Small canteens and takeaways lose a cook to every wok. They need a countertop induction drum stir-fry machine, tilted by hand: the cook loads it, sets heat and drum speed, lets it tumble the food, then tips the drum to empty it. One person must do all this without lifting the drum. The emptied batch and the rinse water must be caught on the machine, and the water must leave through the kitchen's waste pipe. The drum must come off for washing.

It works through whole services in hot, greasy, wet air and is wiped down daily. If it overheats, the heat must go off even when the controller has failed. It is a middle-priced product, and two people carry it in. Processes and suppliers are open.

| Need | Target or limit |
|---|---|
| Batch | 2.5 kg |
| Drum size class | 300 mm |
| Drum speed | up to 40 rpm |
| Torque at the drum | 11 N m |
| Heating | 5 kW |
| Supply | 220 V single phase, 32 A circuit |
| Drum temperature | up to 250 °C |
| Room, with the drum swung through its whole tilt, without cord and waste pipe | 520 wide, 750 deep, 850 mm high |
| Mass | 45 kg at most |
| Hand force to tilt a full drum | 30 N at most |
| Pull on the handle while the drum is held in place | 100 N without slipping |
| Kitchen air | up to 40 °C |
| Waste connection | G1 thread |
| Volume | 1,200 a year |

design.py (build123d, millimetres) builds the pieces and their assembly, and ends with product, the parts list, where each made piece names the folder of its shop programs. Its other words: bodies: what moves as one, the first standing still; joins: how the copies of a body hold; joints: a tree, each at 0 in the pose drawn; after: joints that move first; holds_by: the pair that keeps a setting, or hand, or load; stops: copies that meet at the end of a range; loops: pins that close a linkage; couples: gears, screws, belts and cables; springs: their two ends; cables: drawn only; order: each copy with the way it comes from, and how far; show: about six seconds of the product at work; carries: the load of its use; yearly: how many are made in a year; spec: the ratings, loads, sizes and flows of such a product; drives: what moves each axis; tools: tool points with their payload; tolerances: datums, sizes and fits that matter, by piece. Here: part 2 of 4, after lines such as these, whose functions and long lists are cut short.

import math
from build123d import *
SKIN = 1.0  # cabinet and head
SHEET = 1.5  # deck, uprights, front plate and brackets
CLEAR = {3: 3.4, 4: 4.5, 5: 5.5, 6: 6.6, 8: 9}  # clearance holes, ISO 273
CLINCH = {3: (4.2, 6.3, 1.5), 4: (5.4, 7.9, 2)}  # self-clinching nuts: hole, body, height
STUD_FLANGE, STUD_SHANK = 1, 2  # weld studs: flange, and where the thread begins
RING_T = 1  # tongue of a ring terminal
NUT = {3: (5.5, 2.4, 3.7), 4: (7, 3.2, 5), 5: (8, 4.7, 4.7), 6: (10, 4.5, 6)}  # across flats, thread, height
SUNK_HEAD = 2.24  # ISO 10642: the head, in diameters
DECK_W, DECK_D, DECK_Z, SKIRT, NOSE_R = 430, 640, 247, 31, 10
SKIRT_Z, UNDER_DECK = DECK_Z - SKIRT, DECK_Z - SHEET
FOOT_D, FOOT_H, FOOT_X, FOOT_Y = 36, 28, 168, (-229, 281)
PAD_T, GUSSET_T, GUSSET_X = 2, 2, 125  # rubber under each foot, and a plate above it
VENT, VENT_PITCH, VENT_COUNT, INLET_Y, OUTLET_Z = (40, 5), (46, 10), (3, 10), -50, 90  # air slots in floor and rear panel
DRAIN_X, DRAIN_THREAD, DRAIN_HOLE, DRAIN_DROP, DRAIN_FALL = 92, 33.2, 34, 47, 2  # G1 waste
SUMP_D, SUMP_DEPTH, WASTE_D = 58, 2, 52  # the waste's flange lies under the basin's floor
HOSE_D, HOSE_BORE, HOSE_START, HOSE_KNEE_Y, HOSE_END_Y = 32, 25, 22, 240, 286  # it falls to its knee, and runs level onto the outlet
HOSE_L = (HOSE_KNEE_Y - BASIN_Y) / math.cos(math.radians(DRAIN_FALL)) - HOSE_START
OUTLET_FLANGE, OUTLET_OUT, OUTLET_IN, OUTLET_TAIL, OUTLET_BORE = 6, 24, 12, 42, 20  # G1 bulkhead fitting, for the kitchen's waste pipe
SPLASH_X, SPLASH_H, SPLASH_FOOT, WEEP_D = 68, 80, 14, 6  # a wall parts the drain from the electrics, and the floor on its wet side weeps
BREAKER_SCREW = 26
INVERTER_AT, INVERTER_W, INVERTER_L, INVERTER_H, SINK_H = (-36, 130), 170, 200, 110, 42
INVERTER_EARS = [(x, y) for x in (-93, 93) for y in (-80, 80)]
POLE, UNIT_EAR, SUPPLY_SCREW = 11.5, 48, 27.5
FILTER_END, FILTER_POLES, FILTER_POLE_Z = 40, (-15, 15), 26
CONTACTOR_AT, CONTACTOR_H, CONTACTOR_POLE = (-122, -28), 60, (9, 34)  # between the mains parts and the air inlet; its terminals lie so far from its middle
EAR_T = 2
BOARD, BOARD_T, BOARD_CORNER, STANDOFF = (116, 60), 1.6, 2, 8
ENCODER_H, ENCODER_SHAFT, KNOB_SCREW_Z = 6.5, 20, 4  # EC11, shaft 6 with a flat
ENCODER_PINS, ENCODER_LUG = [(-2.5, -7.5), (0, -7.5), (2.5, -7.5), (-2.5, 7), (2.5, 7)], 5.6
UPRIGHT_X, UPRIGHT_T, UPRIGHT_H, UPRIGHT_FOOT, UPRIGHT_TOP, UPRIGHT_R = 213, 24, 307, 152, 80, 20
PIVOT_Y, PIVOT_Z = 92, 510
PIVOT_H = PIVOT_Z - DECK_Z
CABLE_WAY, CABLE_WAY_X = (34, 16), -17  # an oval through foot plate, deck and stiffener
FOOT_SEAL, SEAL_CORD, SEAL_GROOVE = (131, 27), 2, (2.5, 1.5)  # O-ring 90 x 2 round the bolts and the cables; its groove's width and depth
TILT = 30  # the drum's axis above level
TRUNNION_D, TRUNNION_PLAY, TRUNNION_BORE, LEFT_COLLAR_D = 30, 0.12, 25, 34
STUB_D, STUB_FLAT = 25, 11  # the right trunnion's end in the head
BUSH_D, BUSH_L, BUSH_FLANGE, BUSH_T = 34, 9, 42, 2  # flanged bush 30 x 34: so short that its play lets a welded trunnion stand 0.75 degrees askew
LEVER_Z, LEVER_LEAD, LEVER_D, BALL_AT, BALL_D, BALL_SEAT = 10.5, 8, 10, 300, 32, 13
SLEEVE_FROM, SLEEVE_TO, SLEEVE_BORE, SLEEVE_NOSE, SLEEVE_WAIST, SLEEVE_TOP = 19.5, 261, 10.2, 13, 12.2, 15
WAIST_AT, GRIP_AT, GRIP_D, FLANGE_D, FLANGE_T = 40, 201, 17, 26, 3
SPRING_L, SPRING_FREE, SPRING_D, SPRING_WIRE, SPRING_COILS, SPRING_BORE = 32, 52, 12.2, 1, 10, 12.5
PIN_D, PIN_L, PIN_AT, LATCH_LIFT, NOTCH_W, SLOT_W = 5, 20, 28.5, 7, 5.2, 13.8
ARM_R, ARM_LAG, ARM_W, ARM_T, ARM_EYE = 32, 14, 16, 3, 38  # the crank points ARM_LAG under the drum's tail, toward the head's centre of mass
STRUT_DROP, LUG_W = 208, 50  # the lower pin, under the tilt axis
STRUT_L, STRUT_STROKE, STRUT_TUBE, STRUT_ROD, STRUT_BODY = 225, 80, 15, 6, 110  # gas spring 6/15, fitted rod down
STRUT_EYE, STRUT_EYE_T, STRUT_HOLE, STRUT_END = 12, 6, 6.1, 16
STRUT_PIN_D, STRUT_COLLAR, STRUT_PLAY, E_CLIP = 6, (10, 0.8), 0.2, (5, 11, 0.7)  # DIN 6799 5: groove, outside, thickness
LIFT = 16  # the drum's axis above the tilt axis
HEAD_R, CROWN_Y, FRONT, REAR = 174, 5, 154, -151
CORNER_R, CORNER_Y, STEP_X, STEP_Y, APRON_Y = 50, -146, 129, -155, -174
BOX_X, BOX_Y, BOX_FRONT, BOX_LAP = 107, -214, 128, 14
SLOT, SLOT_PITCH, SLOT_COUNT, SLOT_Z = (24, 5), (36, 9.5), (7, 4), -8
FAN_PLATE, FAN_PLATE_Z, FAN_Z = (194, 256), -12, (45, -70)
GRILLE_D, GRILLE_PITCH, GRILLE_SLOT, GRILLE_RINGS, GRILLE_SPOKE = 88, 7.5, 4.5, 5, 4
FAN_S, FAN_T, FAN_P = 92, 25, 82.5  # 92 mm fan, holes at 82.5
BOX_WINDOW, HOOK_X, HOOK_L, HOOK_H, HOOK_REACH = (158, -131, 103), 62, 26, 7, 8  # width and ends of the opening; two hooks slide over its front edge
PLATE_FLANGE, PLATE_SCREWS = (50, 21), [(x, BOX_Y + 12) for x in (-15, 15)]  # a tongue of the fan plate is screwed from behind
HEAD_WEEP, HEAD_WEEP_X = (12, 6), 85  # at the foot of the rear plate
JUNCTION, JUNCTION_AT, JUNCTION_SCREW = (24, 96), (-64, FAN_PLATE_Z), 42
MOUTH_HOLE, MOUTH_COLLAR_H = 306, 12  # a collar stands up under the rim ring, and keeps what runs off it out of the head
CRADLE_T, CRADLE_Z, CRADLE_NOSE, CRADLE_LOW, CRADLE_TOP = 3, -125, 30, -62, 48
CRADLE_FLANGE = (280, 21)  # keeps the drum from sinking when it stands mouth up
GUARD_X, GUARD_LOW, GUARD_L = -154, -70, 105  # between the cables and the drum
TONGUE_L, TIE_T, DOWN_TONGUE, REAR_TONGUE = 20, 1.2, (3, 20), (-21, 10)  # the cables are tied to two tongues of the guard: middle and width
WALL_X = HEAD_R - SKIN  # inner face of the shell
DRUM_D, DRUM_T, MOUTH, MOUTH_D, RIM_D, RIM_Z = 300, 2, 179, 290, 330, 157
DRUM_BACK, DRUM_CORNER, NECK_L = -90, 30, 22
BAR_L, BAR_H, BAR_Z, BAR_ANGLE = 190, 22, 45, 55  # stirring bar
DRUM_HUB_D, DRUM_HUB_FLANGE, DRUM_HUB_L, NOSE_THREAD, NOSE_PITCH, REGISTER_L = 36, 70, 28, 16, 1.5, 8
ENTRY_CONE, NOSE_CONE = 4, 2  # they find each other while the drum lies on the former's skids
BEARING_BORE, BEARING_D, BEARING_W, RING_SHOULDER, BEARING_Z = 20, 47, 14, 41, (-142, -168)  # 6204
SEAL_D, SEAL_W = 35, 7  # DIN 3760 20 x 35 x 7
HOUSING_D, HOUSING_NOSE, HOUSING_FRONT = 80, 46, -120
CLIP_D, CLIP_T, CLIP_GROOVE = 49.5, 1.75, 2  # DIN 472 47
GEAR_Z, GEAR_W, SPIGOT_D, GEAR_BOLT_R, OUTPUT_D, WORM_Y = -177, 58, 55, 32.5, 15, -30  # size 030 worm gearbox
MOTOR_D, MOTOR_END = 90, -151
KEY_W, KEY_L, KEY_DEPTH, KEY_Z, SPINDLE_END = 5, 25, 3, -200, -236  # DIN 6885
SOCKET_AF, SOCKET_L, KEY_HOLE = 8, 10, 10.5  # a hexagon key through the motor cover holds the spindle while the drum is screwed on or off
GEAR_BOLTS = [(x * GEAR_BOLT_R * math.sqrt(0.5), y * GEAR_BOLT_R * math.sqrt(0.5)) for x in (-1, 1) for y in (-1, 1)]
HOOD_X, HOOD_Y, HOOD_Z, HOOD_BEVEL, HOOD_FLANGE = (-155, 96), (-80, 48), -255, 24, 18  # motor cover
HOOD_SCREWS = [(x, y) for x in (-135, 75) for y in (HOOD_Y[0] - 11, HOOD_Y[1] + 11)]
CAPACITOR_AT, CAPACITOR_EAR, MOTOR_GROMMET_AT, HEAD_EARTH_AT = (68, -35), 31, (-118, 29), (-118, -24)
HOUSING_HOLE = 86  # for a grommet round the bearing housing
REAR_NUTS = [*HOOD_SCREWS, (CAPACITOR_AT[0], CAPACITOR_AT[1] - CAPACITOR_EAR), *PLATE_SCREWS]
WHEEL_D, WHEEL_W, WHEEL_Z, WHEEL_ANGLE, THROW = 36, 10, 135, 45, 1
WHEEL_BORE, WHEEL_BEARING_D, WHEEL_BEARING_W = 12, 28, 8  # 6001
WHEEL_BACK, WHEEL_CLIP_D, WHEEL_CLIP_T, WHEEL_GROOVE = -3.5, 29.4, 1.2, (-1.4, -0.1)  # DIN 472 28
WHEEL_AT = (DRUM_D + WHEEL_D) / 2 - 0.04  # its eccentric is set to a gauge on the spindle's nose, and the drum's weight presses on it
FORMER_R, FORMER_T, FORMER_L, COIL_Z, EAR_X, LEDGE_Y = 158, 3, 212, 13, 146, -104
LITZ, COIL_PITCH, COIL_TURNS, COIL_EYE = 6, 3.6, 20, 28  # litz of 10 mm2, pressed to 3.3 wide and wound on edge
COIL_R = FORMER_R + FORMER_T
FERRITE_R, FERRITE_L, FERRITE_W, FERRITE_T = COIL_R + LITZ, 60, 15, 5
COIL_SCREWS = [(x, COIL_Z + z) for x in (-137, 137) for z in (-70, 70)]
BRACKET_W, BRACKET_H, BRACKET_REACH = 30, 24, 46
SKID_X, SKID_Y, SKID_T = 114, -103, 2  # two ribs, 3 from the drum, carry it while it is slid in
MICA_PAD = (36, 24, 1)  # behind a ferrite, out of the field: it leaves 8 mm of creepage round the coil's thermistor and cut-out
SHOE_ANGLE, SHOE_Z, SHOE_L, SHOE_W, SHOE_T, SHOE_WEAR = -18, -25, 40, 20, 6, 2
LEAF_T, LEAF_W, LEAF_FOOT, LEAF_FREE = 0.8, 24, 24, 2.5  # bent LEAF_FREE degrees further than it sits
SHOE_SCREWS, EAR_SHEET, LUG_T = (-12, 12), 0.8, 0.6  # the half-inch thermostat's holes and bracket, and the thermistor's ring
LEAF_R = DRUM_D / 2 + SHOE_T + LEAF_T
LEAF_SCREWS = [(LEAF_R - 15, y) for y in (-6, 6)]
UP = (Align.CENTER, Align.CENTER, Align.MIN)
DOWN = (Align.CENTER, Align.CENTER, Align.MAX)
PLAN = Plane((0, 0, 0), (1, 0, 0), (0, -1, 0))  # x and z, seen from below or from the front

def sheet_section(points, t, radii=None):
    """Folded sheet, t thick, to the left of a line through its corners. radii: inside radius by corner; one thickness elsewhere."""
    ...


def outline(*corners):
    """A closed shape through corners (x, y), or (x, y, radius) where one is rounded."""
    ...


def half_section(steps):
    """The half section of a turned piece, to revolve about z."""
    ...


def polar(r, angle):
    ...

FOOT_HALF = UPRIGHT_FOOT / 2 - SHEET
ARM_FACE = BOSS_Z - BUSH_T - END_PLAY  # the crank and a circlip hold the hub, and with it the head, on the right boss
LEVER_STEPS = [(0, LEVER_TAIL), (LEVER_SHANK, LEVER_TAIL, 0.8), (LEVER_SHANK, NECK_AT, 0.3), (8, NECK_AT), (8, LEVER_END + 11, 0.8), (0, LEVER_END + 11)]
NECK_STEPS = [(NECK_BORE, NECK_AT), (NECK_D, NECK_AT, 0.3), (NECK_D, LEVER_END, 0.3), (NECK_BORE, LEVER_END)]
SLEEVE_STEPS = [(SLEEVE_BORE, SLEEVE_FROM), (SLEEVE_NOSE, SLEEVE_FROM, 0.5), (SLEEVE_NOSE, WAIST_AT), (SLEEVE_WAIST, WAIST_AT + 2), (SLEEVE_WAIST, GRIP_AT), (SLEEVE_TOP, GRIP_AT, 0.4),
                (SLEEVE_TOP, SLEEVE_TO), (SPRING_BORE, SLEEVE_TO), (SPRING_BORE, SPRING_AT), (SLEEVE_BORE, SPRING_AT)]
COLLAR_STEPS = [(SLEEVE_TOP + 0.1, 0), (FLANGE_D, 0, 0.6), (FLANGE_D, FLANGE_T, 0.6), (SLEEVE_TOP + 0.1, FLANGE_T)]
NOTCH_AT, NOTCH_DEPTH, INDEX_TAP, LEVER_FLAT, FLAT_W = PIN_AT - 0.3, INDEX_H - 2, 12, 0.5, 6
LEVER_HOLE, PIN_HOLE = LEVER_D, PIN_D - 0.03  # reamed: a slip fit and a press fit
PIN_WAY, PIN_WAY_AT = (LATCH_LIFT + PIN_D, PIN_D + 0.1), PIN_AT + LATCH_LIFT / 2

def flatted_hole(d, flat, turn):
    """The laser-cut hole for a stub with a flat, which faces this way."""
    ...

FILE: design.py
def make_lever():
    with BuildPart() as lever:
        revolve(half_section(LEVER_STEPS), Axis.Z)
        with BuildSketch(Plane.YZ):  # the index pin's way
            with Locations((0, PIN_WAY_AT)):
                SlotOverall(*PIN_WAY, 90)
        extrude(amount=LEVER_D, both=True, mode=Mode.SUBTRACT)
        with Locations((LEVER_FLAT - LEVER_D, 0, 0)):
            Box(LEVER_D, LEVER_D, FLAT_W, mode=Mode.SUBTRACT)  # flat for the set screw
    return lever.part


def make_lever_neck():
    with BuildPart() as neck:
        revolve(half_section(NECK_STEPS), Axis.Z)
    return neck.part


def make_latch_sleeve():
    with BuildPart() as sleeve:
        revolve(half_section(SLEEVE_STEPS), Axis.Z)
        with Locations((0, 0, PIN_AT)):
            Cylinder(PIN_HOLE / 2, 2 * SLEEVE_NOSE, rotation=(0, 90, 0), mode=Mode.SUBTRACT)
    return sleeve.part


def make_sleeve_collar():
    with BuildPart() as collar:
        revolve(half_section(COLLAR_STEPS), Axis.Z)
    return collar.part


def ring(outside, inside, height):
    with BuildPart() as part:
        Cylinder(outside / 2, height, align=UP)
        Hole(inside / 2)
    return part.part


GRIP_L = SLEEVE_TO - FLANGE_T - GRIP_AT


def make_sleeve_grip():
    return ring(GRIP_D, SLEEVE_TOP, GRIP_L)


def make_latch_spring():  # 12 N latched, 17 N lifted; drawn as the room that it takes
    return ring(SPRING_D, SPRING_D - 2 * SPRING_WIRE, SPRING_L)


# ================================================================ head
SHELL_LINE = [(STEP_X, APRON_Y), (STEP_X, STEP_Y), (HEAD_R, CORNER_Y), (HEAD_R, CROWN_Y + HEAD_R)]
BOX_LINE = [(BOX_X, BOX_Y), (STEP_X - SKIN, APRON_Y - 1), (STEP_X - SKIN, APRON_Y + BOX_LAP)]
SHELL_FROM, SHELL_TO = REAR + SKIN, FRONT - SHEET
APRON = Vector(0, BOX_Y - APRON_Y, BOX_FRONT - FRONT)


def head_outline(*below):
    """The head seen along the drum, closed under its steps by these corners of the right half."""
    with BuildSketch() as shape:
        add(outline((0, below[0][1]), *below, SHELL_LINE[1], (*SHELL_LINE[2], CORNER_R), (HEAD_R, CROWN_Y), (0, CROWN_Y)))
        mirror(about=Plane.YZ)
        with BuildLine():
            CenterArc((0, CROWN_Y), HEAD_R, 0, 180)
            Line((-HEAD_R, CROWN_Y), (HEAD_R, CROWN_Y))
        make_face()
    return shape.sketch


def make_head_shell():
    line = SHELL_LINE + [(-x, y) for x, y in SHELL_LINE[::-1]]
    radii = {2: CORNER_R - SKIN, 3: WALL_X, 4: WALL_X, 5: CORNER_R - SKIN}
    with BuildPart() as shell:
        extrude(Plane.XY.offset(SHELL_FROM) * sheet_section(line, SKIN, radii), SHELL_TO - SHELL_FROM, dir=(0, 0, 1))
        with Locations(Location((0, -LIFT, 0), (0, 90, 0))):
            Hole(STUB_D / 2 + 0.1)
            Cylinder(TRUNNION_D / 2 + 0.1, 2 * HEAD_R, align=DOWN, mode=Mode.SUBTRACT)
    return shell.part


def make_front_plate():
    way, flat = APRON.normalized(), 2 * SHEET * math.tan(math.radians(APRON.get_angle(Vector(0, -1, 0))) / 2)
    apron = Plane((0, APRON_Y, FRONT), (1, 0, 0), Vector(1, 0, 0).cross(-way))
    with BuildPart() as plate:
        extrude(Plane.XY.offset(FRONT) * head_outline((STEP_X, APRON_Y + flat)), SHEET, dir=(0, 0, -1))
        bend = sheet_section([(APRON_Y + 2 * flat, FRONT), (APRON_Y, FRONT), (APRON_Y + 2 * flat * way.Y, FRONT + 2 * flat * way.Z)], SHEET)
        extrude(Plane.YZ * bend, STEP_X, both=True)
        extrude(apron * outline((STEP_X, -2 * flat), (-STEP_X, -2 * flat), (-BOX_X, -APRON.length), (BOX_X, -APRON.length)), SHEET, dir=-apron.z_dir)
        with Locations((0, 0, FRONT)):
            Hole(MOUTH_HOLE / 2 + SKIN + 0.1)
    return plate.part


def make_mouth_collar():
    return ring(MOUTH_HOLE + 2 * SKIN, MOUTH_HOLE, SHEET + MOUTH_COLLAR_H)


def make_rear_plate():
    with BuildPart() as plate:
        with BuildSketch():
            add(head_outline((BOX_X, BOX_Y), (STEP_X, APRON_Y)))
            Circle(HOUSING_HOLE / 2, mode=Mode.SUBTRACT)
            with Locations((0, BOX_Y)):
                Rectangle(PLATE_FLANGE[0] + 4, 2 * (SKIN + 0.3), mode=Mode.SUBTRACT)  # room for the fan plate's bend
                with Locations((-HEAD_WEEP_X, 0), (HEAD_WEEP_X, 0)):
                    RectangleRounded(HEAD_WEEP[0], 2 * HEAD_WEEP[1], 2, mode=Mode.SUBTRACT)
            with Locations(MOTOR_GROMMET_AT):
                Circle(12 / 2, mode=Mode.SUBTRACT)
            with Locations(*REAR_NUTS):
                Circle(CLINCH[4][0] / 2, mode=Mode.SUBTRACT)
        extrude(amount=SKIN)
    return plate.part


def make_fan_box():
    low, high = Vector(*BOX_LINE[0], 0), Vector(*BOX_LINE[1], 0)
    up, behind = (high - low).normalized(), SHEET * APRON.length / -APRON.Y
    front = BOX_FRONT - behind
    wall = Plane(low, (0, 0, 1), Vector(0, 0, 1).cross(up))  # x along the drum, y up the wall
    with BuildPart() as box:
        extrude(Plane.XY.offset(SHELL_FROM) * sheet_section([(0, BOX_Y), *BOX_LINE], SKIN), SHELL_TO - 1.5 - SHELL_FROM, dir=(0, 0, 1))
        with Locations((0, BOX_Y - 1, front)):
            Box(2 * DECK_W, 2 * (1 + SKIN) + 0.4, 40, align=(Align.CENTER, Align.MIN, Align.MIN), mode=Mode.SUBTRACT)
        with BuildSketch(wall):
            add(outline((front, 0), (front, 4), (SHELL_TO - 1.5, (high - low).length - 1), (FRONT, (high - low).length - 1), (FRONT, 0)))
            with Locations((SLOT_Z, (high - low).length / 2)):
                with GridLocations(*SLOT_PITCH, *SLOT_COUNT):
                    RectangleRounded(*SLOT, 1)
        extrude(amount=3, both=True, mode=Mode.SUBTRACT)
        mirror(about=Plane.YZ)
        with BuildSketch(PLAN.offset(-BOX_Y)):
            width, rear, ahead = BOX_WINDOW
            with Locations((0, (rear + ahead) / 2)):
                RectangleRounded(width, ahead - rear, 6)
        extrude(amount=-SKIN, mode=Mode.SUBTRACT)
    return box.part


def make_fan_plate():
    with BuildSketch() as grille:
        for k in range(GRILLE_RINGS):
            Circle(GRILLE_D / 2 - k * GRILLE_PITCH)
            Circle(GRILLE_D / 2 - k * GRILLE_PITCH - GRILLE_SLOT, mode=Mode.SUBTRACT)
        Rectangle(2 * GRILLE_D, GRILLE_SPOKE, mode=Mode.SUBTRACT)
        Rectangle(GRILLE_SPOKE, 2 * GRILLE_D, mode=Mode.SUBTRACT)
    with BuildPart() as plate:
        with BuildSketch():
            with Locations((0, FAN_PLATE_Z)):
                RectangleRounded(*FAN_PLATE, 2)
            with Locations(*[(0, z) for z in FAN_Z]):
                add(grille.sketch, mode=Mode.SUBTRACT)
        extrude(amount=SKIN)
        flange = sheet_section([(FAN_PLATE_Z - FAN_PLATE[1] / 2, SKIN), (REAR - SKIN, SKIN), (REAR - SKIN, SKIN - PLATE_FLANGE[1])], SKIN)
        extrude(Plane.YZ * flange, PLATE_FLANGE[0] / 2, both=True)
        with BuildSketch(PLAN.offset(-REAR)):
            with Locations(*[(x, BOX_Y - y) for x, y in PLATE_SCREWS]):
                Circle(5 / 2)
        extrude(amount=SKIN, mode=Mode.SUBTRACT)
    return plate.part


def make_fan_plate_hook():
    heel, throat = HOOK_REACH - HOOK_L, SKIN + 0.1
    with BuildPart() as hook:
        extrude(outline((heel, 0), (-1, 0), (-1, throat), (3, throat), (HOOK_REACH, throat + 2), (HOOK_REACH, HOOK_H, 2), (heel, HOOK_H, 2)), SHEET / 2, both=True)
    return hook.part


def make_cradle():
    line = [(-WALL_X, CRADLE_NOSE), (-WALL_X, CRADLE_Z), (WALL_X, CRADLE_Z), (WALL_X, CRADLE_NOSE)]
    with BuildPart() as cradle:
        extrude(PLAN.offset(-CROWN_Y) * sheet_section(line, CRADLE_T, {1: 4, 2: 4}), CROWN_Y - CRADLE_LOW, dir=(0, -1, 0))
        extrude(Plane.XY.offset(CRADLE_Z) * outline((-105, CROWN_Y), (105, CROWN_Y), (40, CRADLE_TOP, 10), (-40, CRADLE_TOP, 10)), CRADLE_T, dir=(0, 0, 1))
        face, low = CRADLE_Z + CRADLE_T, CRADLE_LOW - 8
        extrude(Plane.YZ * sheet_section([(CRADLE_LOW, face), (low, face), (low, face - CRADLE_FLANGE[1])], CRADLE_T, {1: 4}), CRADLE_FLANGE[0] / 2, both=True)
        pivot = Plane((0, -LIFT, 0), (0, 1, 0), (1, 0, 0))
        extrude(pivot * flatted_hole(STUB_D, STUB_FLAT, 90 - LEVER_LEAD), HEAD_R, dir=(1, 0, 0), mode=Mode.SUBTRACT)
        with Locations(pivot):
            Cylinder(TRUNNION_D / 2 + 0.1, HEAD_R, align=DOWN, mode=Mode.SUBTRACT)
        Hole(HOUSING_NOSE / 2 + 0.1)
        with Locations(*GEAR_BOLTS):
            Hole(CLEAR[6] / 2)
        with Locations(*[Rot(0, 0, SHOE_ANGLE) * Pos(x, y) for x, y in LEAF_SCREWS]):
            Hole(CLINCH[4][0] / 2)
    return cradle.part


def make_cable_guard():
    with BuildPart() as guard:
        section = sheet_section([(GUARD_X, GUARD_LOW), (GUARD_X, CROWN_Y + SHEET), (0.5 - WALL_X, CROWN_Y + SHEET)], SHEET)
        extrude(Plane.XY.offset(CRADLE_NOSE) * section, GUARD_L, dir=(0, 0, -1))
        with BuildSketch(Plane.YZ.offset(GUARD_X)):
            for root, turn, width in (((GUARD_LOW, DOWN_TONGUE[0]), 180, DOWN_TONGUE[1]), ((REAR_TONGUE[0], CRADLE_NOSE - GUARD_L), -90, REAR_TONGUE[1])):
                with Locations(Location(root, turn)):
                    Rectangle(TONGUE_L - 2, width, align=(Align.MIN, Align.CENTER))
                    with Locations((TONGUE_L - 2, 0)):
                        SlotOverall(width + 8, 4, 90)
        extrude(amount=-SHEET)
    return guard.part


def make_coil_bracket():
    with BuildPart() as bracket:
        extrude(sheet_section([(-BRACKET_REACH, -SHEET), (0, -SHEET), (0, BRACKET_H)], SHEET), BRACKET_W / 2, both=True)
        with Locations(Location((COIL_SCREWS[-1][0] - WALL_X, 0, 0), (90, 0, 0))):
            Hole(CLINCH[4][0] / 2)
    return bracket.part


HOOD_LINE = [(HOOD_Y[0], REAR), (HOOD_Y[0], HOOD_Z + HOOD_BEVEL), (HOOD_Y[0] + HOOD_BEVEL, HOOD_Z), (HOOD_Y[1], HOOD_Z), (HOOD_Y[1], REAR)]


def make_motor_cover():
    line = [(HOOD_Y[0] - HOOD_FLANGE, REAR - SKIN), (HOOD_Y[0], REAR - SKIN), *HOOD_LINE[1:-1], (HOOD_Y[1], REAR - SKIN), (HOOD_Y[1] + HOOD_FLANGE, REAR - SKIN)]
    with BuildPart() as cover:
        extrude(Plane.YZ.offset(HOOD_X[0] + SKIN) * sheet_section(line, SKIN), HOOD_X[1] - HOOD_X[0] - 2 * SKIN, dir=(1, 0, 0))
        with BuildSketch(Plane.XY.offset(REAR)):
            with Locations(*HOOD_SCREWS):
                Circle(5 / 2)
        extrude(amount=-SKIN, mode=Mode.SUBTRACT)
        Hole(KEY_HOLE / 2)
    return cover.part


def make_motor_cover_end():
    with BuildPart() as end:
        with BuildSketch():
            add(outline(*HOOD_LINE))
            with Locations((WORM_Y + 10, (REAR + HOOD_Z) / 2)):
                with GridLocations(*VENT_PITCH, 2, 7):
                    SlotOverall(*VENT, mode=Mode.SUBTRACT)
            inset = WEEP_D / 2 + 2 * SKIN
            with Locations((HOOD_Y[0] + inset, HOOD_Z + HOOD_BEVEL + inset / 2), (HOOD_Y[0] + HOOD_BEVEL + inset / 2, HOOD_Z + inset)):
                Circle(WEEP_D / 2, mode=Mode.SUBTRACT)  # the lowest corners, from the frying notch to mouth up
        extrude(amount=SKIN)
    return end.part


# ================================================================ drum, spindle and wheels
DRUM_R = DRUM_D / 2
DRUM_LINE = [(0, DRUM_BACK), (DRUM_R, DRUM_BACK), (DRUM_R, MOUTH - NECK_L), (MOUTH_D / 2 + DRUM_T, MOUTH - 7), (MOUTH_D / 2 + DRUM_T, MOUTH - SHEET)]
RIM_RING_LINE = [(RIM_D / 2, RIM_Z + 1), (DRUM_R + 0.5, MOUTH), (MOUTH_D / 2, MOUTH)]
DRUM_RADII, RIM_RING_RADII = {1: DRUM_CORNER - DRUM_T, 2: 20, 3: 20}, {1: 4}
SEAT_Z = DRUM_BACK - DRUM_HUB_L  # the drum hub's rear end; it seats on the spindle's shoulder, REGISTER_L further forward
DRUM_HUB_STEPS = [(NOSE_THREAD, DRUM_BACK), (NOSE_THREAD, SEAT_Z + REGISTER_L), (BEARING_BORE, SEAT_Z + REGISTER_L), (BEARING_BORE, SEAT_Z, ENTRY_CONE), (DRUM_HUB_D, SEAT_Z, 1),
                  (DRUM_HUB_D, DRUM_BACK - 4), (DRUM_HUB_FLANGE, DRUM_BACK - 4, 0.5), (DRUM_HUB_FLANGE, DRUM_BACK)]
SHOULDER_Z, NOSE_END, RELIEF_D, RELIEF_W = SEAT_Z + REGISTER_L, DRUM_BACK - 1, 13.7, 3
SEAT_D, LAND_D, DRIVE_D = BEARING_BORE + 0.01, BEARING_BORE - 0.04, OUTPUT_D - 0.02
SOCKET_FLOOR = SPINDLE_END + SOCKET_L + 3
SPINDLE_STEPS = [(0, SPINDLE_END), (DRIVE_D, SPINDLE_END, 1), (DRIVE_D, BEARING_Z[1] - 2), (SEAT_D, BEARING_Z[1] - 2, 1), (SEAT_D, BEARING_Z[1] + BEARING_W), (25, BEARING_Z[1] + BEARING_W, 0.3),
                 (25, BEARING_Z[0], 0.3), (SEAT_D, BEARING_Z[0]), (SEAT_D, BEARING_Z[0] + BEARING_W), (LAND_D, BEARING_Z[0] + BEARING_W + 0.5), (LAND_D, SHOULDER_Z, 0.5),
                 (RELIEF_D, SHOULDER_Z), (RELIEF_D, SHOULDER_Z + RELIEF_W), (NOSE_THREAD, SHOULDER_Z + RELIEF_W), (NOSE_THREAD, NOSE_END, NOSE_CONE), (0, NOSE_END)]
CLIP_Z = BEARING_Z[1] - 0.2
HOUSING_STEPS = [(SPIGOT_D, GEAR_Z, 0.5), (HOUSING_D, GEAR_Z, 0.5), (HOUSING_D, CRADLE_Z, 0.5), (HOUSING_NOSE, CRADLE_Z), (HOUSING_NOSE, HOUSING_FRONT, 0.8), (SEAL_D, HOUSING_FRONT, 0.6),
                 (SEAL_D, BEARING_Z[0] + BEARING_W + 0.6), (RING_SHOULDER, BEARING_Z[0] + BEARING_W + 0.6), (RING_SHOULDER, BEARING_Z[0] + BEARING_W), (BEARING_D, BEARING_Z[0] + BEARING_W),
                 (BEARING_D, CLIP_Z + CLIP_GROOVE - CLIP_T), (CLIP_D, CLIP_Z + CLIP_GROOVE - CLIP_T), (CLIP_D, CLIP_Z - CLIP_T), (BEARING_D, CLIP_Z - CLIP_T), (BEARING_D, GEAR_Z + 3, 0.8), (SPIGOT_D, GEAR_Z + 3)]
SPACER_L = BEARING_Z[0] - BEARING_Z[1] - BEARING_W
SPACER_STEPS = [(RING_SHOULDER, 0), (BEARING_D - 0.1, 0, 0.4), (BEARING_D - 0.1, SPACER_L, 0.4), (RING_SHOULDER, SPACER_L)]
WHEEL_SEAT = WHEEL_BEARING_D - 0.018  # N7, as the outer ring turns under the load; 430 grows with heat as the ring does
WHEEL_STEPS = [(WHEEL_SEAT, WHEEL_BACK, 0.3), (WHEEL_D, WHEEL_BACK, 1), (WHEEL_D, WHEEL_W, 1), (25, WHEEL_W), (25, WHEEL_BEARING_W), (WHEEL_SEAT, WHEEL_BEARING_W),
               (WHEEL_SEAT, WHEEL_GROOVE[1]), (WHEEL_CLIP_D, WHEEL_GROOVE[1]), (WHEEL_CLIP_D, WHEEL_GROOVE[0]), (WHEEL_SEAT, WHEEL_GROOVE[0])]
ECCENTRIC_L, ECCENTRIC_D, ECCENTRIC_AF, ECCENTRIC_BORE, ECCENTRIC_SINK = SHELL_TO - WHEEL_Z, 22, 19, 6.2, (8, 1.5)

ECCENTRIC_STEPS = [(0, 0.2), (WHEEL_BORE, 0.2, 0.5), (WHEEL_BORE, WHEEL_BEARING_W), (15.5, WHEEL_BEARING_W), (15.5, WHEEL_W + 1), (ECCENTRIC_D, WHEEL_W + 1, 0.5), (ECCENTRIC_D, ECCENTRIC_L), (0, ECCENTRIC_L)]


def make_drum():
    with BuildPart() as drum:
        revolve(Plane.XZ * sheet_section(DRUM_LINE, DRUM_T, DRUM_RADII), Axis.Z)
    return drum.part


def make_rim_ring():
    with BuildPart() as rim:
        revolve(Plane.XZ * sheet_section(RIM_RING_LINE, SHEET, RIM_RING_RADII), Axis.Z)
    return rim.part


def make_stirring_bar():
    with BuildPart() as bar:
        extrude(outline((-BAR_L / 2, 0), (BAR_L / 2, 0), (BAR_L / 2 - BAR_H, BAR_H, 12), (BAR_H - BAR_L / 2, BAR_H, 12)), CRADLE_T / 2, both=True)
    return bar.part


def make_drum_hub():
    with BuildPart() as hub:
        revolve(half_section(DRUM_HUB_STEPS), Axis.Z)
    return hub.part


def make_spindle():
    with BuildPart() as spindle:
        revolve(half_section(SPINDLE_STEPS), Axis.Z)
        with BuildSketch(Plane.YZ.offset(OUTPUT_D / 2 - KEY_DEPTH)):
            with Locations((0, KEY_Z)):
                SlotOverall(KEY_L, KEY_W, 90)
        extrude(amount=KEY_W, mode=Mode.SUBTRACT)
        with Locations((0, 0, SOCKET_FLOOR)):
            Cylinder(SOCKET_AF / 2, SOCKET_FLOOR - SPINDLE_END, align=DOWN, mode=Mode.SUBTRACT)
        add(hexagon(SOCKET_AF + 0.1, SPINDLE_END, SPINDLE_END + SOCKET_L), mode=Mode.SUBTRACT)
    return spindle.part


def make_bearing_housing():
    with BuildPart() as housing:
        revolve(half_section(HOUSING_STEPS), Axis.Z)
        with Locations(*[(x, y, CRADLE_Z) for x, y in GEAR_BOLTS]):
            Hole(CLEAR[6] / 2)
    return housing.part


def make_bearing_spacer():
    with BuildPart() as spacer:
        revolve(half_section(SPACER_STEPS), Axis.Z)
    return spacer.part


def make_support_wheel():
    with BuildPart() as wheel:
        revolve(half_section(WHEEL_STEPS), Axis.Z)
    return wheel.part


def make_wheel_eccentric():
    with BuildPart() as axle:
        revolve(half_section(ECCENTRIC_STEPS), Axis.Z)
        Box(2 * ECCENTRIC_D, ECCENTRIC_AF, 3 * ECCENTRIC_L, mode=Mode.INTERSECT)  # spanner flats
        with Locations((THROW, 0, ECCENTRIC_L)):
            CounterBoreHole(ECCENTRIC_BORE / 2, ECCENTRIC_SINK[0] / 2, ECCENTRIC_SINK[1])
    return axle.part


# ================================================================ coil
def saddle(inner, thick, half_angle):
    """A band round the underside of the drum."""
    with BuildSketch() as band:
        Circle(inner + thick)
        Circle(inner, mode=Mode.SUBTRACT)
        add(outline((0, 0), polar(3 * inner, -90 - half_angle), polar(3 * inner, half_angle - 90)), mode=Mode.INTERSECT)
    return band.sketch


def former_section(rise, half):
    """All that lies above the former's underside (rise 0) or its top (rise one wall)."""
    with BuildSketch() as above:
        Circle(COIL_R - rise)
        with Locations((0, LEDGE_Y + rise)):
            Rectangle(2 * half, 400, align=(Align.CENTER, Align.MIN))
        fillet(above.vertices().filter_by(lambda v: abs(v.X) < half - 1), 3 + rise)
        Rectangle(2 * half, 400, mode=Mode.INTERSECT)
        with Locations((0, LEDGE_Y + 25)):
            Rectangle(2 * half, 400, align=(Align.CENTER, Align.MIN), mode=Mode.SUBTRACT)
    return above.sketch


def skid_sections():
    foot, top = math.sqrt((FORMER_R + FORMER_T / 2) ** 2 - SKID_X ** 2), SKID_T / 2 - 0.2
    with BuildSketch() as skids:
        with Locations((-SKID_X, 0), (SKID_X, 0)):
            add(outline((-SKID_T / 2, -foot), (SKID_T / 2, -foot), (top, SKID_Y, 0.7), (-top, SKID_Y, 0.7)))
    return skids.sketch


def make_coil_former():
    with BuildPart() as former:
        with BuildSketch():
            add(former_section(0, 200))
            add(former_section(FORMER_T, 200), mode=Mode.SUBTRACT)
            Rectangle(2 * EAR_X, 400, mode=Mode.INTERSECT)
        extrude(amount=FORMER_L / 2, both=True)
        with BuildSketch(PLAN.offset(COIL_R - 2.5)):  # the eye that centres the winding
            Circle(COIL_EYE - 3)
        extrude(amount=2.5 + LITZ, taper=2)
        with BuildSketch(PLAN.offset(COIL_R + LITZ)):
            Circle(COIL_EYE - 5)
        extrude(amount=-LITZ - 2.5, taper=2, mode=Mode.SUBTRACT)
        extrude(saddle(FORMER_R, FORMER_T, 15), COIL_EYE, both=True)
        Cylinder(FORMER_R, FORMER_L, mode=Mode.SUBTRACT)
        extrude(skid_sections(), FORMER_L / 2, both=True)
        with BuildSketch(PLAN):
            with Locations(*[(x, z - COIL_Z) for x, z in COIL_SCREWS]):
                SlotOverall(7, 5)
        extrude(amount=2 * COIL_R, mode=Mode.SUBTRACT)
    return former.part


def make_coil():  # the spiral is drawn as closed turns
    with BuildPart() as valleys:  # between the turns
        with BuildSketch(PLAN):
            for k in range(COIL_TURNS - 1, 0, -1):
                RegularPolygon(COIL_EYE + k * COIL_PITCH + 0.5, 8, False, 22.5)
                RegularPolygon(COIL_EYE + k * COIL_PITCH - 0.5, 8, False, 22.5, mode=Mode.SUBTRACT)
        extrude(amount=2 * COIL_R)
        Cylinder(COIL_R + LITZ / 2, FORMER_L, mode=Mode.SUBTRACT)
    with BuildPart() as coil:
        extrude(saddle(COIL_R, LITZ, 50), FORMER_L, both=True)
        with BuildSketch(PLAN):
            RegularPolygon(COIL_EYE + COIL_TURNS * COIL_PITCH, 8, False, 22.5)
            RegularPolygon(COIL_EYE, 8, False, 22.5, mode=Mode.SUBTRACT)
        extrude(amount=2 * COIL_R, mode=Mode.INTERSECT)
        add(valleys.part, mode=Mode.SUBTRACT)
    return coil.part


def make_mica_sheet():
    with BuildPart() as sheet:
        extrude(saddle(FORMER_R - 1, 1, 44), FORMER_L / 2, both=True)
    return sheet.part


def tile(across, along, thick, under=0):
    """A block that lies against the winding's underside, or so far under it."""
    with BuildPart() as block:
        extrude(saddle(FERRITE_R + under, thick, math.degrees(across / 2 / (FERRITE_R + under))), along / 2, both=True)
    return block.part


def make_ferrite_bar():  # a flat bar, drawn curved like the winding
    return tile(FERRITE_W, FERRITE_L, FERRITE_T)


def make_ferrite_arc():
    return tile(FERRITE_L, FERRITE_W, FERRITE_T)


def make_mica_pad():
    return tile(*MICA_PAD, FERRITE_T)


def make_coil_thermistor():
    return tile(16, 6, 3, FERRITE_T + MICA_PAD[2])


def make_thermal_cut_out():
    return tile(20, 8, 4, FERRITE_T + MICA_PAD[2])


# ================================================================ drum's sensor
def make_sensor_leaf():
    face = CRADLE_Z + CRADLE_T
    with BuildPart() as leaf:
        extrude(PLAN * sheet_section([(LEAF_R - LEAF_FOOT, face), (LEAF_R, face), (LEAF_R, SHOE_Z + SHOE_L / 2)], LEAF_T, {1: 4 * LEAF_T}), LEAF_W / 2, both=True)
        with Locations(*[(x, y, face + LEAF_T) for x, y in LEAF_SCREWS]):
            Hole(CLEAR[4] / 2, LEAF_T)
        with Locations(*[Location((LEAF_R, 0, SHOE_Z + z), (0, 90, 0)) for z in SHOE_SCREWS]):
            Hole(CLEAR[3] / 2)
    return leaf.part


def make_sensor_shoe():  # bedded to the drum in place
    with BuildPart() as shoe:
        with Locations((DRUM_R + SHOE_T, 0)):
            Box(SHOE_T + 1, SHOE_W, SHOE_L, align=(Align.MAX, Align.CENTER, Align.CENTER))
        Cylinder(DRUM_R + 0.02, SHOE_L, mode=Mode.SUBTRACT)
        with Locations(*[Location((DRUM_R + SHOE_WEAR, 0, z), (0, -90, 0)) for z in SHOE_SCREWS]):
            Cylinder(3 * SUNK_HEAD / 2, SHOE_T, align=UP, mode=Mode.SUBTRACT)
            CounterSinkHole(CLEAR[3] / 2, 3 * SUNK_HEAD / 2, SHOE_T, 90)
    return shoe.part


def make_drum_cut_out():  # half-inch disc thermostat
    with BuildPart() as switch:
        with BuildSketch():
            SlotOverall(32, 8)
        extrude(amount=EAR_SHEET)
        add(turned((0, 0), (16.2, 0), (16.2, 1.5), (15, 1.5), (15, 13, 0.5), (0, 13)))
        with Locations(*[(x, 0) for x in SHOE_SCREWS]):
            Hole(CLEAR[3] / 2)
    return switch.part


def make_drum_thermistor():
    with BuildPart() as sensor:
        with BuildSketch():
            Circle(6.4 / 2)
            Rectangle(3.6, 8, align=(Align.CENTER, Align.MAX))
            Circle(3.2 / 2, mode=Mode.SUBTRACT)
        extrude(amount=LUG_T)
        with Locations(Location((0, -7, 1.8), (90, 0, 0))):
            Cylinder(4 / 2, 10, align=UP)
    return sensor.part


# ================================================================ standard parts
def turned(*steps):
    with BuildPart() as part:
        revolve(half_section(steps), Axis.Z)
    return part.part


def hexagon(across, low, high):
    with BuildPart() as bar:
        with BuildSketch(Plane.XY.offset(low)):
            RegularPolygon(across / 2, 6, major_radius=False)
        extrude(amount=high - low)
    return bar.part


def screw(d, length, head, key):
    """head: its half section above the seat."""
    top = head[-1][1] if head else 0
    with BuildPart() as part:
        revolve(half_section([(0, -length), (d, -length, 0.1 * d), (d, 0), *head, (0, top)]), Axis.Z)
        add(hexagon(key, top - 0.35 * d, top), mode=Mode.SUBTRACT)
    return part.part


def make_cap_screw(d, length):
    head, key = {5: (8.5, 4), 6: (10, 5), 8: (13, 6)}[d]
    return screw(d, length, [(head, 0), (head, d, 0.1 * d)], key)


def make_button_screw(d, length):
    return screw(d, length, [(1.9 * d, 0), (1.9 * d, 0.1 * d), (1.5 * d, 0.36 * d), (0.8 * d, 0.55 * d)], {3: 2, 4: 2.5}[d])


def make_sunk_screw(d, length):
    with BuildPart() as part:
        revolve(half_section([(0, -length), (d, -length, 0.1 * d), (d, (1 - SUNK_HEAD) * d / 2), (SUNK_HEAD * d, 0), (0, 0)]), Axis.Z)
        add(hexagon({3: 2, 5: 3}[d], -0.35 * d, 0), mode=Mode.SUBTRACT)
    return part.part


def make_set_screw(d, length):
    return screw(d, length, [], d / 2)


def make_nut(d):
    across, thread, height = NUT[d]
    with BuildPart() as nut:
        add(hexagon(across, 0, thread))
        Cylinder(0.46 * across, height, align=UP)
        Hole(d / 2)
    return nut.part


def make_clinch_nut(d):
    hole, body, height = CLINCH[d]
    return turned((d, -0.9), (hole, -0.9), (hole, 0), (body, 0), (body, height), (d, height))


def make_flush_stud(d, length):
    return turned((0, 0), (d, 0), (d, length, 0.12 * d), (0, length))


def make_weld_stud(d, length):
    return turned((0, 0), (d + 1.5, 0), (d + 1.5, STUD_FLANGE), (d - 0.7, STUD_FLANGE), (d - 0.7, STUD_SHANK), (d, STUD_SHANK), (d, length, 0.4), (0, length))


def make_standoff():
    with BuildPart() as standoff:
        add(hexagon(5.5, 0, STANDOFF), rotation=(0, 0, 30))
        Hole(3 / 2)
    return standoff.part


def make_rivet_nut():  # without the bulge that setting gives it
    return turned((11, 2), (19, 2), (19, 0), (12.9, 0), (12.9, -20, 0.4), (10, -20), (10, -10), (11, -10))


def make_foot():
    return turned((0, PAD_T), (FOOT_D, PAD_T, 1), (FOOT_D, FOOT_H - 2), (10, FOOT_H - 2), (10, FOOT_H + 23, 1), (0, FOOT_H + 23))


def make_foot_pad():
    return turned((0, 0), (FOOT_D - 2, 0, 0.5), (FOOT_D - 2, PAD_T), (0, PAD_T))


def make_pivot_bush():
    return turned((TRUNNION_D, BUSH_T, 0.5), (BUSH_FLANGE, BUSH_T), (BUSH_FLANGE, 0), (BUSH_D, 0), (BUSH_D, BUSH_T - BUSH_L, 0.5), (TRUNNION_D, BUSH_T - BUSH_L))


def make_bearing_ring(outside, inside, width):
    return turned((inside, 0, 0.3), (outside, 0, 0.3), (outside, width, 0.3), (inside, width, 0.3))


def make_cable_tie(width, bundle, strap):
    """Drawn tight round a tongue of this width and the cables that lie on it."""
    with BuildPart() as tie:
        with BuildSketch():
            add(outline((TIE_T, -width / 2 - TIE_T, TIE_T), (TIE_T, width / 2 + TIE_T, TIE_T), (-SHEET - bundle - TIE_T, width / 2 + TIE_T, 3 + TIE_T), (-SHEET - bundle - TIE_T, -width / 2 - TIE_T, 3 + TIE_T)))
            add(outline((0, -width / 2), (0, width / 2), (-SHEET - bundle, width / 2, 3), (-SHEET - bundle, -width / 2, 3)), mode=Mode.SUBTRACT)
        extrude(amount=strap / 2, both=True)
        with Locations((2.5, 0)):
            Box(5, 7, strap + 2.5)  # head
    return tie.part


def make_foot_seal():
    line = SlotOverall(*FOOT_SEAL, 90).wire()
    with BuildPart() as seal:
        with BuildSketch(Plane.XZ):
            with Locations((FOOT_SEAL[1] / 2, 0)):
                Circle(SEAL_CORD / 2)
        sweep(path=line)
    return seal.part


def make_index_pin():
    return turned((0, 0), (PIN_D, 0, 0.6), (PIN_D, PIN_L, 0.6), (0, PIN_L))


def make_ball():
    with BuildPart() as ball:
        with Locations((0, 0, BALL_SEAT)):
            Sphere(BALL_D / 2)
        Box(BALL_D, BALL_D, BALL_D, align=DOWN, mode=Mode.SUBTRACT)
        Cylinder(8 / 2, 12, align=UP, mode=Mode.SUBTRACT)
    return ball.part


def make_shaft_seal():
    return turned((23, 0), (SEAL_D, 0, 0.6), (SEAL_D, SEAL_W, 0.6), (31, SEAL_W), (31, 2), (24.2, 2), (24.2, 6.6), (23.2, 6.6), (BEARING_BORE - 0.1, 5), (22.9, 2))


def make_circlip(groove, t, back, side):
    """back: its width opposite the gap. side: 1 on a shaft, -1 in a bore."""
    r, eye, gap = groove / 2, 0.6 * back, 1.5 * back
    outer, inner = sorted([(r, 0), (r + side * 0.8 * back, side * 0.2 * back)], reverse=True)
    with BuildPart() as clip:
        with BuildSketch():
            for (radius, offset), mode in ((outer, Mode.ADD), (inner, Mode.SUBTRACT)):
                with Locations((0, offset)):
                    Circle(radius, mode=mode)
            across = gap / 2 + 0.8 * eye
            with Locations(*[(s * across, -math.sqrt((r + side * 1.1 * eye) ** 2 - across ** 2)) for s in (-1, 1)]):
                Circle(eye)
                Circle(eye / 2, mode=Mode.SUBTRACT)
            Rectangle(gap, groove, align=(Align.CENTER, Align.MAX), mode=Mode.SUBTRACT)
        extrude(amount=t)
    return clip.part


def make_e_clip():
    groove, outside, t = E_CLIP
    with BuildPart() as clip:
        add(ring(outside, groove, t))
        Box(outside, 0.82 * groove, t, align=(Align.MIN, Align.CENTER, Align.MIN), mode=Mode.SUBTRACT)
    return clip.part


def make_key(length):
    with BuildPart() as key:
        with BuildSketch():
            SlotOverall(length, KEY_W)
        extrude(amount=KEY_W)
    return key.part


def make_grommet(hole, bore, panel):
    lip = hole + 0.7 * (hole - bore)
    return turned((bore, 2), (lip, 2, 0.7), (lip, 0), (hole, 0), (hole, -panel), (lip, -panel), (lip, -panel - 2, 0.7), (bore, -panel - 2))


def make_ring_terminal():
    with BuildPart() as terminal:
        with BuildSketch():
            Circle(9.5 / 2)
            Rectangle(9, 4.8, align=(Align.MIN, Align.CENTER))
            Circle(5.3 / 2, mode=Mode.SUBTRACT)
        extrude(amount=RING_T)
        with BuildSketch(Plane.YZ.offset(8)):
            with Locations((0, 2.8)):
                Circle(6.2 / 2)
                Circle(4 / 2, mode=Mode.SUBTRACT)
        extrude(amount=13)
    return terminal.part


# ================================================================ bought units
MOTOR_Z = GEAR_Z - GEAR_W / 2


def make_gearmotor():
    with BuildPart() as unit:
        with Locations((0, -8.5, MOTOR_Z)):
            Box(80, 97, GEAR_W)
        fillet(unit.edges().filter_by(Axis.Z), 8)
        with Locations((0, 0, GEAR_Z)):
            Cylinder(SPIGOT_D / 2 - 0.02, 2.5, align=UP)
        with Locations(Location((0, WORM_Y, MOTOR_Z), (0, -90, 0))):
            add(turned((0, 38), (54, 38), (54, 43), (MOTOR_D, 43, 1), (MOTOR_D, 55), (MOTOR_D - 3, 55), (MOTOR_D - 3, 118), (MOTOR_D, 118), (MOTOR_D, -MOTOR_END, 6), (0, -MOTOR_END)))
        with Locations((-80, WORM_Y + MOTOR_D / 2, MOTOR_Z)):
            Box(36, 44, 40)  # terminal box
        with Locations((0, 0, MOTOR_Z)):
            Hole(25.2 / 2)
            Cylinder(40.4 / 2, 20.2, mode=Mode.SUBTRACT)  # room for the worm wheel
        with Locations(*[(x, y, GEAR_Z) for x, y in GEAR_BOLTS]):
            Cylinder(6 / 2, 12, align=DOWN, mode=Mode.SUBTRACT)
    return unit.part


def make_gearmotor_output():
    with BuildPart() as output:
        add(ring(25, OUTPUT_D, GEAR_W + 5))
        with Locations((0, 0, (GEAR_W + 5) / 2 - 10)):
            add(ring(40, OUTPUT_D, 20))  # worm wheel
        Box(OUTPUT_D / 2 + 2.3, KEY_W, GEAR_W + 5, align=(Align.MIN, Align.CENTER, Align.MIN), mode=Mode.SUBTRACT)
    return output.part


def strut_end(*body):
    """One half of the gas spring: its eye at the origin, and its round body along x."""
    with BuildPart() as half:
        Cylinder(STRUT_EYE / 2, STRUT_EYE_T)
        Box(STRUT_END - 3, 0.8 * STRUT_EYE, STRUT_EYE_T, align=(Align.MIN, Align.CENTER, Align.CENTER))
        add(turned((0, STRUT_END - 3), (0.9 * STRUT_EYE, STRUT_END - 3), (0.9 * STRUT_EYE, STRUT_END), *body), rotation=(0, 90, 0))
        Hole(STRUT_HOLE / 2)
    return half.part


def make_gas_spring_tube():
    mouth, bore = STRUT_END + STRUT_BODY, STRUT_ROD + 0.2
    return strut_end((STRUT_TUBE, STRUT_END, 2), (STRUT_TUBE, mouth, 1.5), (bore, mouth), (bore, STRUT_END + 6), (0, STRUT_END + 6))


def make_gas_spring_rod():
    tip = STRUT_L - STRUT_STROKE - STRUT_END - 8
    return strut_end((STRUT_ROD, STRUT_END), (STRUT_ROD, tip), (0, tip))


def make_capacitor():
    with BuildPart() as case:
        Box(50, 37, 25, align=UP)
        with Locations((30, 0)):
            Box(12, 12, 2.5, align=UP)
        with Locations((CAPACITOR_EAR, 0)):
            Hole(4.3 / 2)
    return case.part


def make_fan_frame():
    with BuildPart() as frame:
        with BuildSketch(Plane.XY, Plane.XY.offset(FAN_T - 4)):
            RectangleRounded(FAN_S, FAN_S, 4)
        extrude(amount=4)
        Cylinder(FAN_S / 2 - 0.2, FAN_T, align=UP)
        Hole(88.2 / 2)
        Cylinder(37 / 2, 3, align=UP)
        Box(FAN_S - 2, 4.2, 3, align=UP)
        Box(4.2, FAN_S - 2, 3, align=UP)
        with GridLocations(FAN_P, FAN_P, 2, 2):
            Cylinder(8.5 / 2, FAN_T, align=UP)
            Hole(4.3 / 2)
    return frame.part


def make_fan_rotor():
    low, high, hub, tip = 3.4, FAN_T - 0.5, 37 / 2, 42.9
    with BuildPart() as blade:
        for r, lean in ((hub - 3, 48), (tip + 2, 32)):
            with BuildSketch(Plane((r, 0, (low + high) / 2), (0, *polar(1, lean)), (1, 0, 0))):
                Rectangle(17 / math.sin(math.radians(lean)), 1.2)
        loft()
        Cylinder(tip, FAN_T, align=UP, mode=Mode.INTERSECT)
    with BuildPart() as rotor:
        add(turned((0, low), (2 * hub, low), (2 * hub, high, 1.5), (0, high)))
        with PolarLocations(0, 7):
            add(blade.part)
    return rotor.part


def make_inverter():
    front = -INVERTER_L / 2
    with BuildPart() as case:
        Box(INVERTER_W, INVERTER_L, INVERTER_H, align=UP)
        with Locations((0, 0, EAR_T)):
            Box(INVERTER_W - 4, INVERTER_L, SINK_H, align=UP, mode=Mode.SUBTRACT)  # the duct round the heat sink
        with Locations(*INVERTER_EARS):
            Box(18, 24, EAR_T, align=UP)
            Hole(5 / 2)
        with Locations(Location((0, front, FAN_S / 2 + 4), (90, 0, 0))):
            Box(FAN_S, FAN_S, FAN_T, align=UP)  # its own fan
            with Locations((0, 0, FAN_T)):
                add(Pos(0, 0, -6) * ring(86, 37, 6), mode=Mode.SUBTRACT)
        with Locations((20, front + 10, INVERTER_H)):
            Box(50, 8, 8, align=UP)  # sockets for control and thermistor
    return case.part


def make_inverter_heat_sink():
    with BuildPart() as sink:
        with Locations((0, 0, SINK_H)):
            Box(INVERTER_W - 4, INVERTER_L, 8, align=DOWN)
        with GridLocations(8.5, 1, 20, 1):
            Box(2, INVERTER_L, SINK_H, align=UP)
    return sink.part


def make_igbt_thermistor():
    with BuildPart() as sensor:
        Box(12, 4, 6, align=(Align.CENTER, Align.MIN, Align.CENTER))
    return sensor.part


def eared_box(width, length, height):
    with BuildPart() as unit:
        Box(width, length, height, align=UP)
        fillet(unit.edges().filter_by(Axis.Z), 3)
        Box(24, 2 * UNIT_EAR + 14, EAR_T, align=UP)
        with Locations((0, -UNIT_EAR), (0, UNIT_EAR)):
            Hole(CLEAR[4] / 2)
    return unit.part


def make_mains_filter():
    with BuildPart() as unit:
        add(eared_box(54, 2 * FILTER_END, 44))
        with Locations(*[(x, s * (FILTER_END + 6), 22) for s in (-1, 1) for x in FILTER_POLES]):
            Box(15, 12, 18, align=UP)  # shrouds
        with Locations(*[(x, 0, FILTER_POLE_Z) for x in FILTER_POLES]):
            add(make_filter_pole(), mode=Mode.SUBTRACT)
        with Locations(*[(x, s * (FILTER_END + 5), FILTER_POLE_Z + 10) for s in (-1, 1) for x in FILTER_POLES]):
            Box(12, 10, 10, align=UP, mode=Mode.SUBTRACT)
    return unit.part


def make_filter_pole():  # two screw terminals, and the choke's winding between them drawn as a bar
    with BuildPart() as pole:
        Box(4, 2 * FILTER_END, 2, align=UP)
        with Locations((0, -FILTER_END - 5), (0, FILTER_END + 5)):
            Box(12, 10, 10, align=UP)
    return pole.part


def terminal_block(width, depth, height, poles):
    """A shroud with a screw well for each pole along its width."""
    with BuildPart() as block:
        Box(width, depth, height, align=UP)
        with Locations((0, 0, height)):
            with GridLocations(width / poles, 1, poles, 1):
                Cylinder(1.2, 3, align=DOWN, mode=Mode.SUBTRACT)
    return block.part


def make_speed_controller():
    with BuildPart() as unit:
        add(eared_box(56, 82, 38))
        with Locations((0, 30, 38), (0, -30, 38)):
            Box(46, 12, 10, align=UP)  # plugs: mains and motor, control
    return unit.part


def make_contactor():
    with BuildPart() as unit:
        add(eared_box(36, 82, CONTACTOR_H))
        with Locations((0, 0, CONTACTOR_H)):
            with GridLocations(2 * CONTACTOR_POLE[0], 2 * CONTACTOR_POLE[1], 2, 2):
                Cylinder(1.2, 3, align=DOWN, mode=Mode.SUBTRACT)
    return unit.part


def make_power_supply():
    with BuildPart() as supply:
        with Locations((-7, 0)):
            Box(64, 51, 28, align=UP)
        Box(78, 51, 4, align=UP)
        with Locations((-7, 0, 28)):
            with GridLocations(8, 8, 6, 4):
                Cylinder(2.5, 2, mode=Mode.SUBTRACT)
        with Locations((-SUPPLY_SCREW, 0), (SUPPLY_SCREW, 0)):
            Cylinder(3 / 2, 3.5, align=UP, mode=Mode.SUBTRACT)
    return supply.part


def make_supply_terminals():
    with BuildPart() as block:
        Box(48, 14, 11, align=UP)
        with GridLocations(7.62, 1, 6, 1):
            Box(1.5, 14, 19, align=UP)  # walls between the five poles
    return block.part


def make_terminal_strip():
    with BuildPart() as strip:
        Box(3 * POLE - 1, 21, 8.2, align=UP)
        with GridLocations(POLE, 10.8, 3, 2):
            Cylinder(3.8, 17.5, align=UP)
        with GridLocations(POLE, 1, 2, 1):
            Hole(3.6 / 2)
    return strip.part


def make_breaker():
    with BuildPart() as breaker:
        Box(38, 64, 48, align=DOWN)
        Box(31, 36, 3, align=UP)
        with Locations((0, 6, 3)):
            Box(26, 7, 13, align=UP)  # tied handles
        with Locations((0, -BREAKER_SCREW), (0, BREAKER_SCREW)):
            Cylinder(3 / 2, 6, align=DOWN, mode=Mode.SUBTRACT)
    return breaker.part


def make_fuse_holder():
    return turned((0, -36), (10, -36), (10, -10), (12, -10), (12, 0), (16, 0), (16, 3), (11, 3), (11, 8, 1), (0, 8))


def panel_nut(across, d, height):
    with BuildPart() as nut:
        add(hexagon(across, 0, height))
        Hole(d / 2)
    return nut.part


def make_gland():
    with BuildPart() as gland:
        add(turned((0, -9), (25, -9, 0.7), (25, 0), (29, 0), (29, 22), (20, 30), (0, 30)))
        add(hexagon(30, 1, 7))
        add(hexagon(30, 10, 20))
        Hole(13 / 2)
    return gland.part


def make_encoder_body():
    with BuildPart() as body:
        Box(11.6, 13.2, ENCODER_H, align=DOWN)
        with Locations((-ENCODER_LUG, 0, 2 - ENCODER_H), (ENCODER_LUG, 0, 2 - ENCODER_H)):
            Box(0.6, 2.1, 5, align=DOWN)
        for x, y in ENCODER_PINS:
            with Locations((x, y - math.copysign(1.3, y), 1.5 - ENCODER_H)):
                Box(0.8, 3, 0.4)
            with Locations((x, y, 1.7 - ENCODER_H)):
                Box(0.8, 0.4, 5.2, align=DOWN)
        Cylinder(7 / 2, 7, align=UP)
        with Locations((0, 0, -3)):
            Cylinder(2.55, 10, align=UP, mode=Mode.SUBTRACT)
    return body.part


def make_encoder_shaft():
    with BuildPart() as shaft:
        add(turned((0, -2.4), (5, -2.4), (5, 7.55), (6, 7.55), (6, ENCODER_SHAFT, 0.5), (0, ENCODER_SHAFT)))
        with Locations((0, 1.5, ENCODER_SHAFT - 10)):
            Box(6, 6, 10, align=(Align.CENTER, Align.MIN, Align.MIN), mode=Mode.SUBTRACT)
    return shaft.part


def make_display():
    with BuildPart() as display:
        Box(40.2, 12.8, 7, align=UP)
        with BuildSketch(Plane.XY.offset(7)):  # four digits of seven segments
            with GridLocations(10, 1, 4, 1):
                with GridLocations(1, 4.6, 1, 3):
                    Rectangle(3.6, 0.9)
                with GridLocations(5, 4.6, 2, 2):
                    Rectangle(0.9, 3.6)
        extrude(amount=-0.2, mode=Mode.SUBTRACT)
    return display.part


def make_waste():
    with BuildPart() as waste:
        add(turned((0, 0.8), (WASTE_D - 6, 0.8), (WASTE_D, 0), (DRAIN_THREAD, 0), (DRAIN_THREAD, -26), (27, -26), (27, -0.4), (0, -0.4)))
        with PolarLocations(8.5, 6):
            Hole(3)  # strainer
        Hole(3)
    return waste.part


def make_drain_elbow():
    outlet = Location((0, 0, -DRAIN_DROP), (-90 - DRAIN_FALL, 0, 0))
    with BuildPart() as elbow:
        add(turned((0, -DRAIN_DROP - 14), (33, -DRAIN_DROP - 14, 2), (33, -30), (41, -30), (41, -14), (0, -14)))
        with Locations(outlet):
            Cylinder(HOSE_BORE / 2, HOSE_START + 28, align=UP)
            Cylinder(HOSE_BORE / 2 - 2, HOSE_START + 28, align=UP, mode=Mode.SUBTRACT)
        add(turned((0, -DRAIN_DROP - 11), (27, -DRAIN_DROP - 11), (27, -26), (DRAIN_THREAD, -26), (DRAIN_THREAD, -14), (0, -14)), mode=Mode.SUBTRACT)
    return elbow.part


def make_drain_hose():
    across, along = polar(HOSE_END_Y - HOSE_KNEE_Y, 90 + DRAIN_FALL)
    with BuildPart() as hose:
        with BuildLine(Plane.YZ):
            FilletPolyline((0, 0), (0, HOSE_L), (across, HOSE_L + along), radius=300)
        with BuildSketch():
            Circle(HOSE_D / 2)
            Circle(HOSE_BORE / 2, mode=Mode.SUBTRACT)
        sweep()
    return hose.part


def make_drain_outlet():
    with BuildPart() as outlet:
        add(turned((0, -OUTLET_TAIL), (HOSE_BORE, -OUTLET_TAIL, 1), (HOSE_BORE, -OUTLET_IN), (DRAIN_THREAD, -OUTLET_IN, 1), (DRAIN_THREAD, OUTLET_OUT, 1), (0, OUTLET_OUT)))
        add(hexagon(41, 0, OUTLET_FLANGE))
        Hole(OUTLET_BORE / 2)
    return outlet.part


def make_hose_clip():
    with BuildPart() as clip:
        add(ring(HOSE_D + 1.4, HOSE_D, 9))
        with Locations((0, HOSE_D / 2 + 4, 4.5)):
            Cylinder(3.8, 20, rotation=(0, 90, 0))  # worm drive
    return clip.part


# ================================================================ places
def aimed(at, way, across=None):
    return Location(Plane(at, across, way) if across else Plane(origin=at, z_dir=way))


FLIP = Rot(180, 0, 0)
PIVOT = (0, PIVOT_Y, PIVOT_Z)
HEAD = Pos(PIVOT) * Rot(90 - TILT, 0, 0) * Pos(0, LIFT, 0)
RIGHT = Pos(UPRIGHT_X, PIVOT_Y, DECK_Z)
LEFT = Pos(-UPRIGHT_X, PIVOT_Y, DECK_Z) * Rot(0, 0, 180)
UPRIGHTS = (RIGHT, LEFT)
RIGHT_AXLE, LEFT_AXLE = [u * aimed((0, 0, PIVOT_H), (1, 0, 0), (0, 1, 0)) for u in UPRIGHTS]
CRANK = RIGHT_AXLE * Rot(0, 0, 180 - TILT - LEVER_LEAD)
LEVER = CRANK * Pos(0, 0, LEVER_Z) * Rot(0, 90, 0)
STRUT_Z = ARM_FACE - ARM_T - STRUT_COLLAR[1] - STRUT_PLAY - STRUT_EYE_T / 2
STRUT_TOP, STRUT_FOOT = Vector(*polar(ARM_R, -TILT - ARM_LAG), STRUT_Z), Vector(0, -STRUT_DROP, STRUT_Z)

STRUT = [RIGHT_AXLE * aimed(here, (0, 0, 1), there - here) for here, there in ((STRUT_TOP, STRUT_FOOT), (STRUT_FOOT, STRUT_TOP))]  # tube and rod
STRUT_PINS = [RIGHT_AXLE * Pos(at.X, at.Y, ARM_FACE - ARM_T) * FLIP for at in (STRUT_TOP, STRUT_FOOT)]
HATCH = RIGHT * Location(Plane.YZ.offset(-UPRIGHT_T - SHEET))
CHEEKS = [u * Location(PLAN.offset(y)) for u in UPRIGHTS for y in (FOOT_HALF, -UPRIGHT_FOOT / 2)]  # right front, right rear, left rear, left front
CABLE_BUSH = Pos(-UPRIGHT_X - CABLE_WAY_X, PIVOT_Y, UNDER_DECK - SHEET)
FAN_FLOOR = HEAD * aimed((0, BOX_Y, 0), (0, -1, 0), (1, 0, 0))  # z down from the fan box, y along the drum
FANS = [FAN_FLOOR * Pos(0, z, -STUD_FLANGE - FAN_T) for z in FAN_Z]
JUNCTION_BOARD = FAN_FLOOR * Pos(*JUNCTION_AT, -STUD_SHANK - STANDOFF) * FLIP
COIL = HEAD * Pos(0, 0, COIL_Z)
SENSOR = HEAD * Rot(0, 0, SHOE_ANGLE)
LEAF_BACK = SENSOR * aimed((LEAF_R, 0, SHOE_Z), (1, 0, 0), (0, 0, -1))
DOWN_TIE = HEAD * aimed((GUARD_X, GUARD_LOW - TONGUE_L / 2, DOWN_TONGUE[0]), (0, 1, 0), (1, 0, 0))
REAR_TIE = HEAD * Pos(GUARD_X, REAR_TONGUE[0], CRADLE_NOSE - GUARD_L - TONGUE_L / 2)
WHEELS = [HEAD * Rot(0, 0, s * WHEEL_ANGLE) * Pos(0, -WHEEL_AT, WHEEL_Z) for s in (-1, 1)]
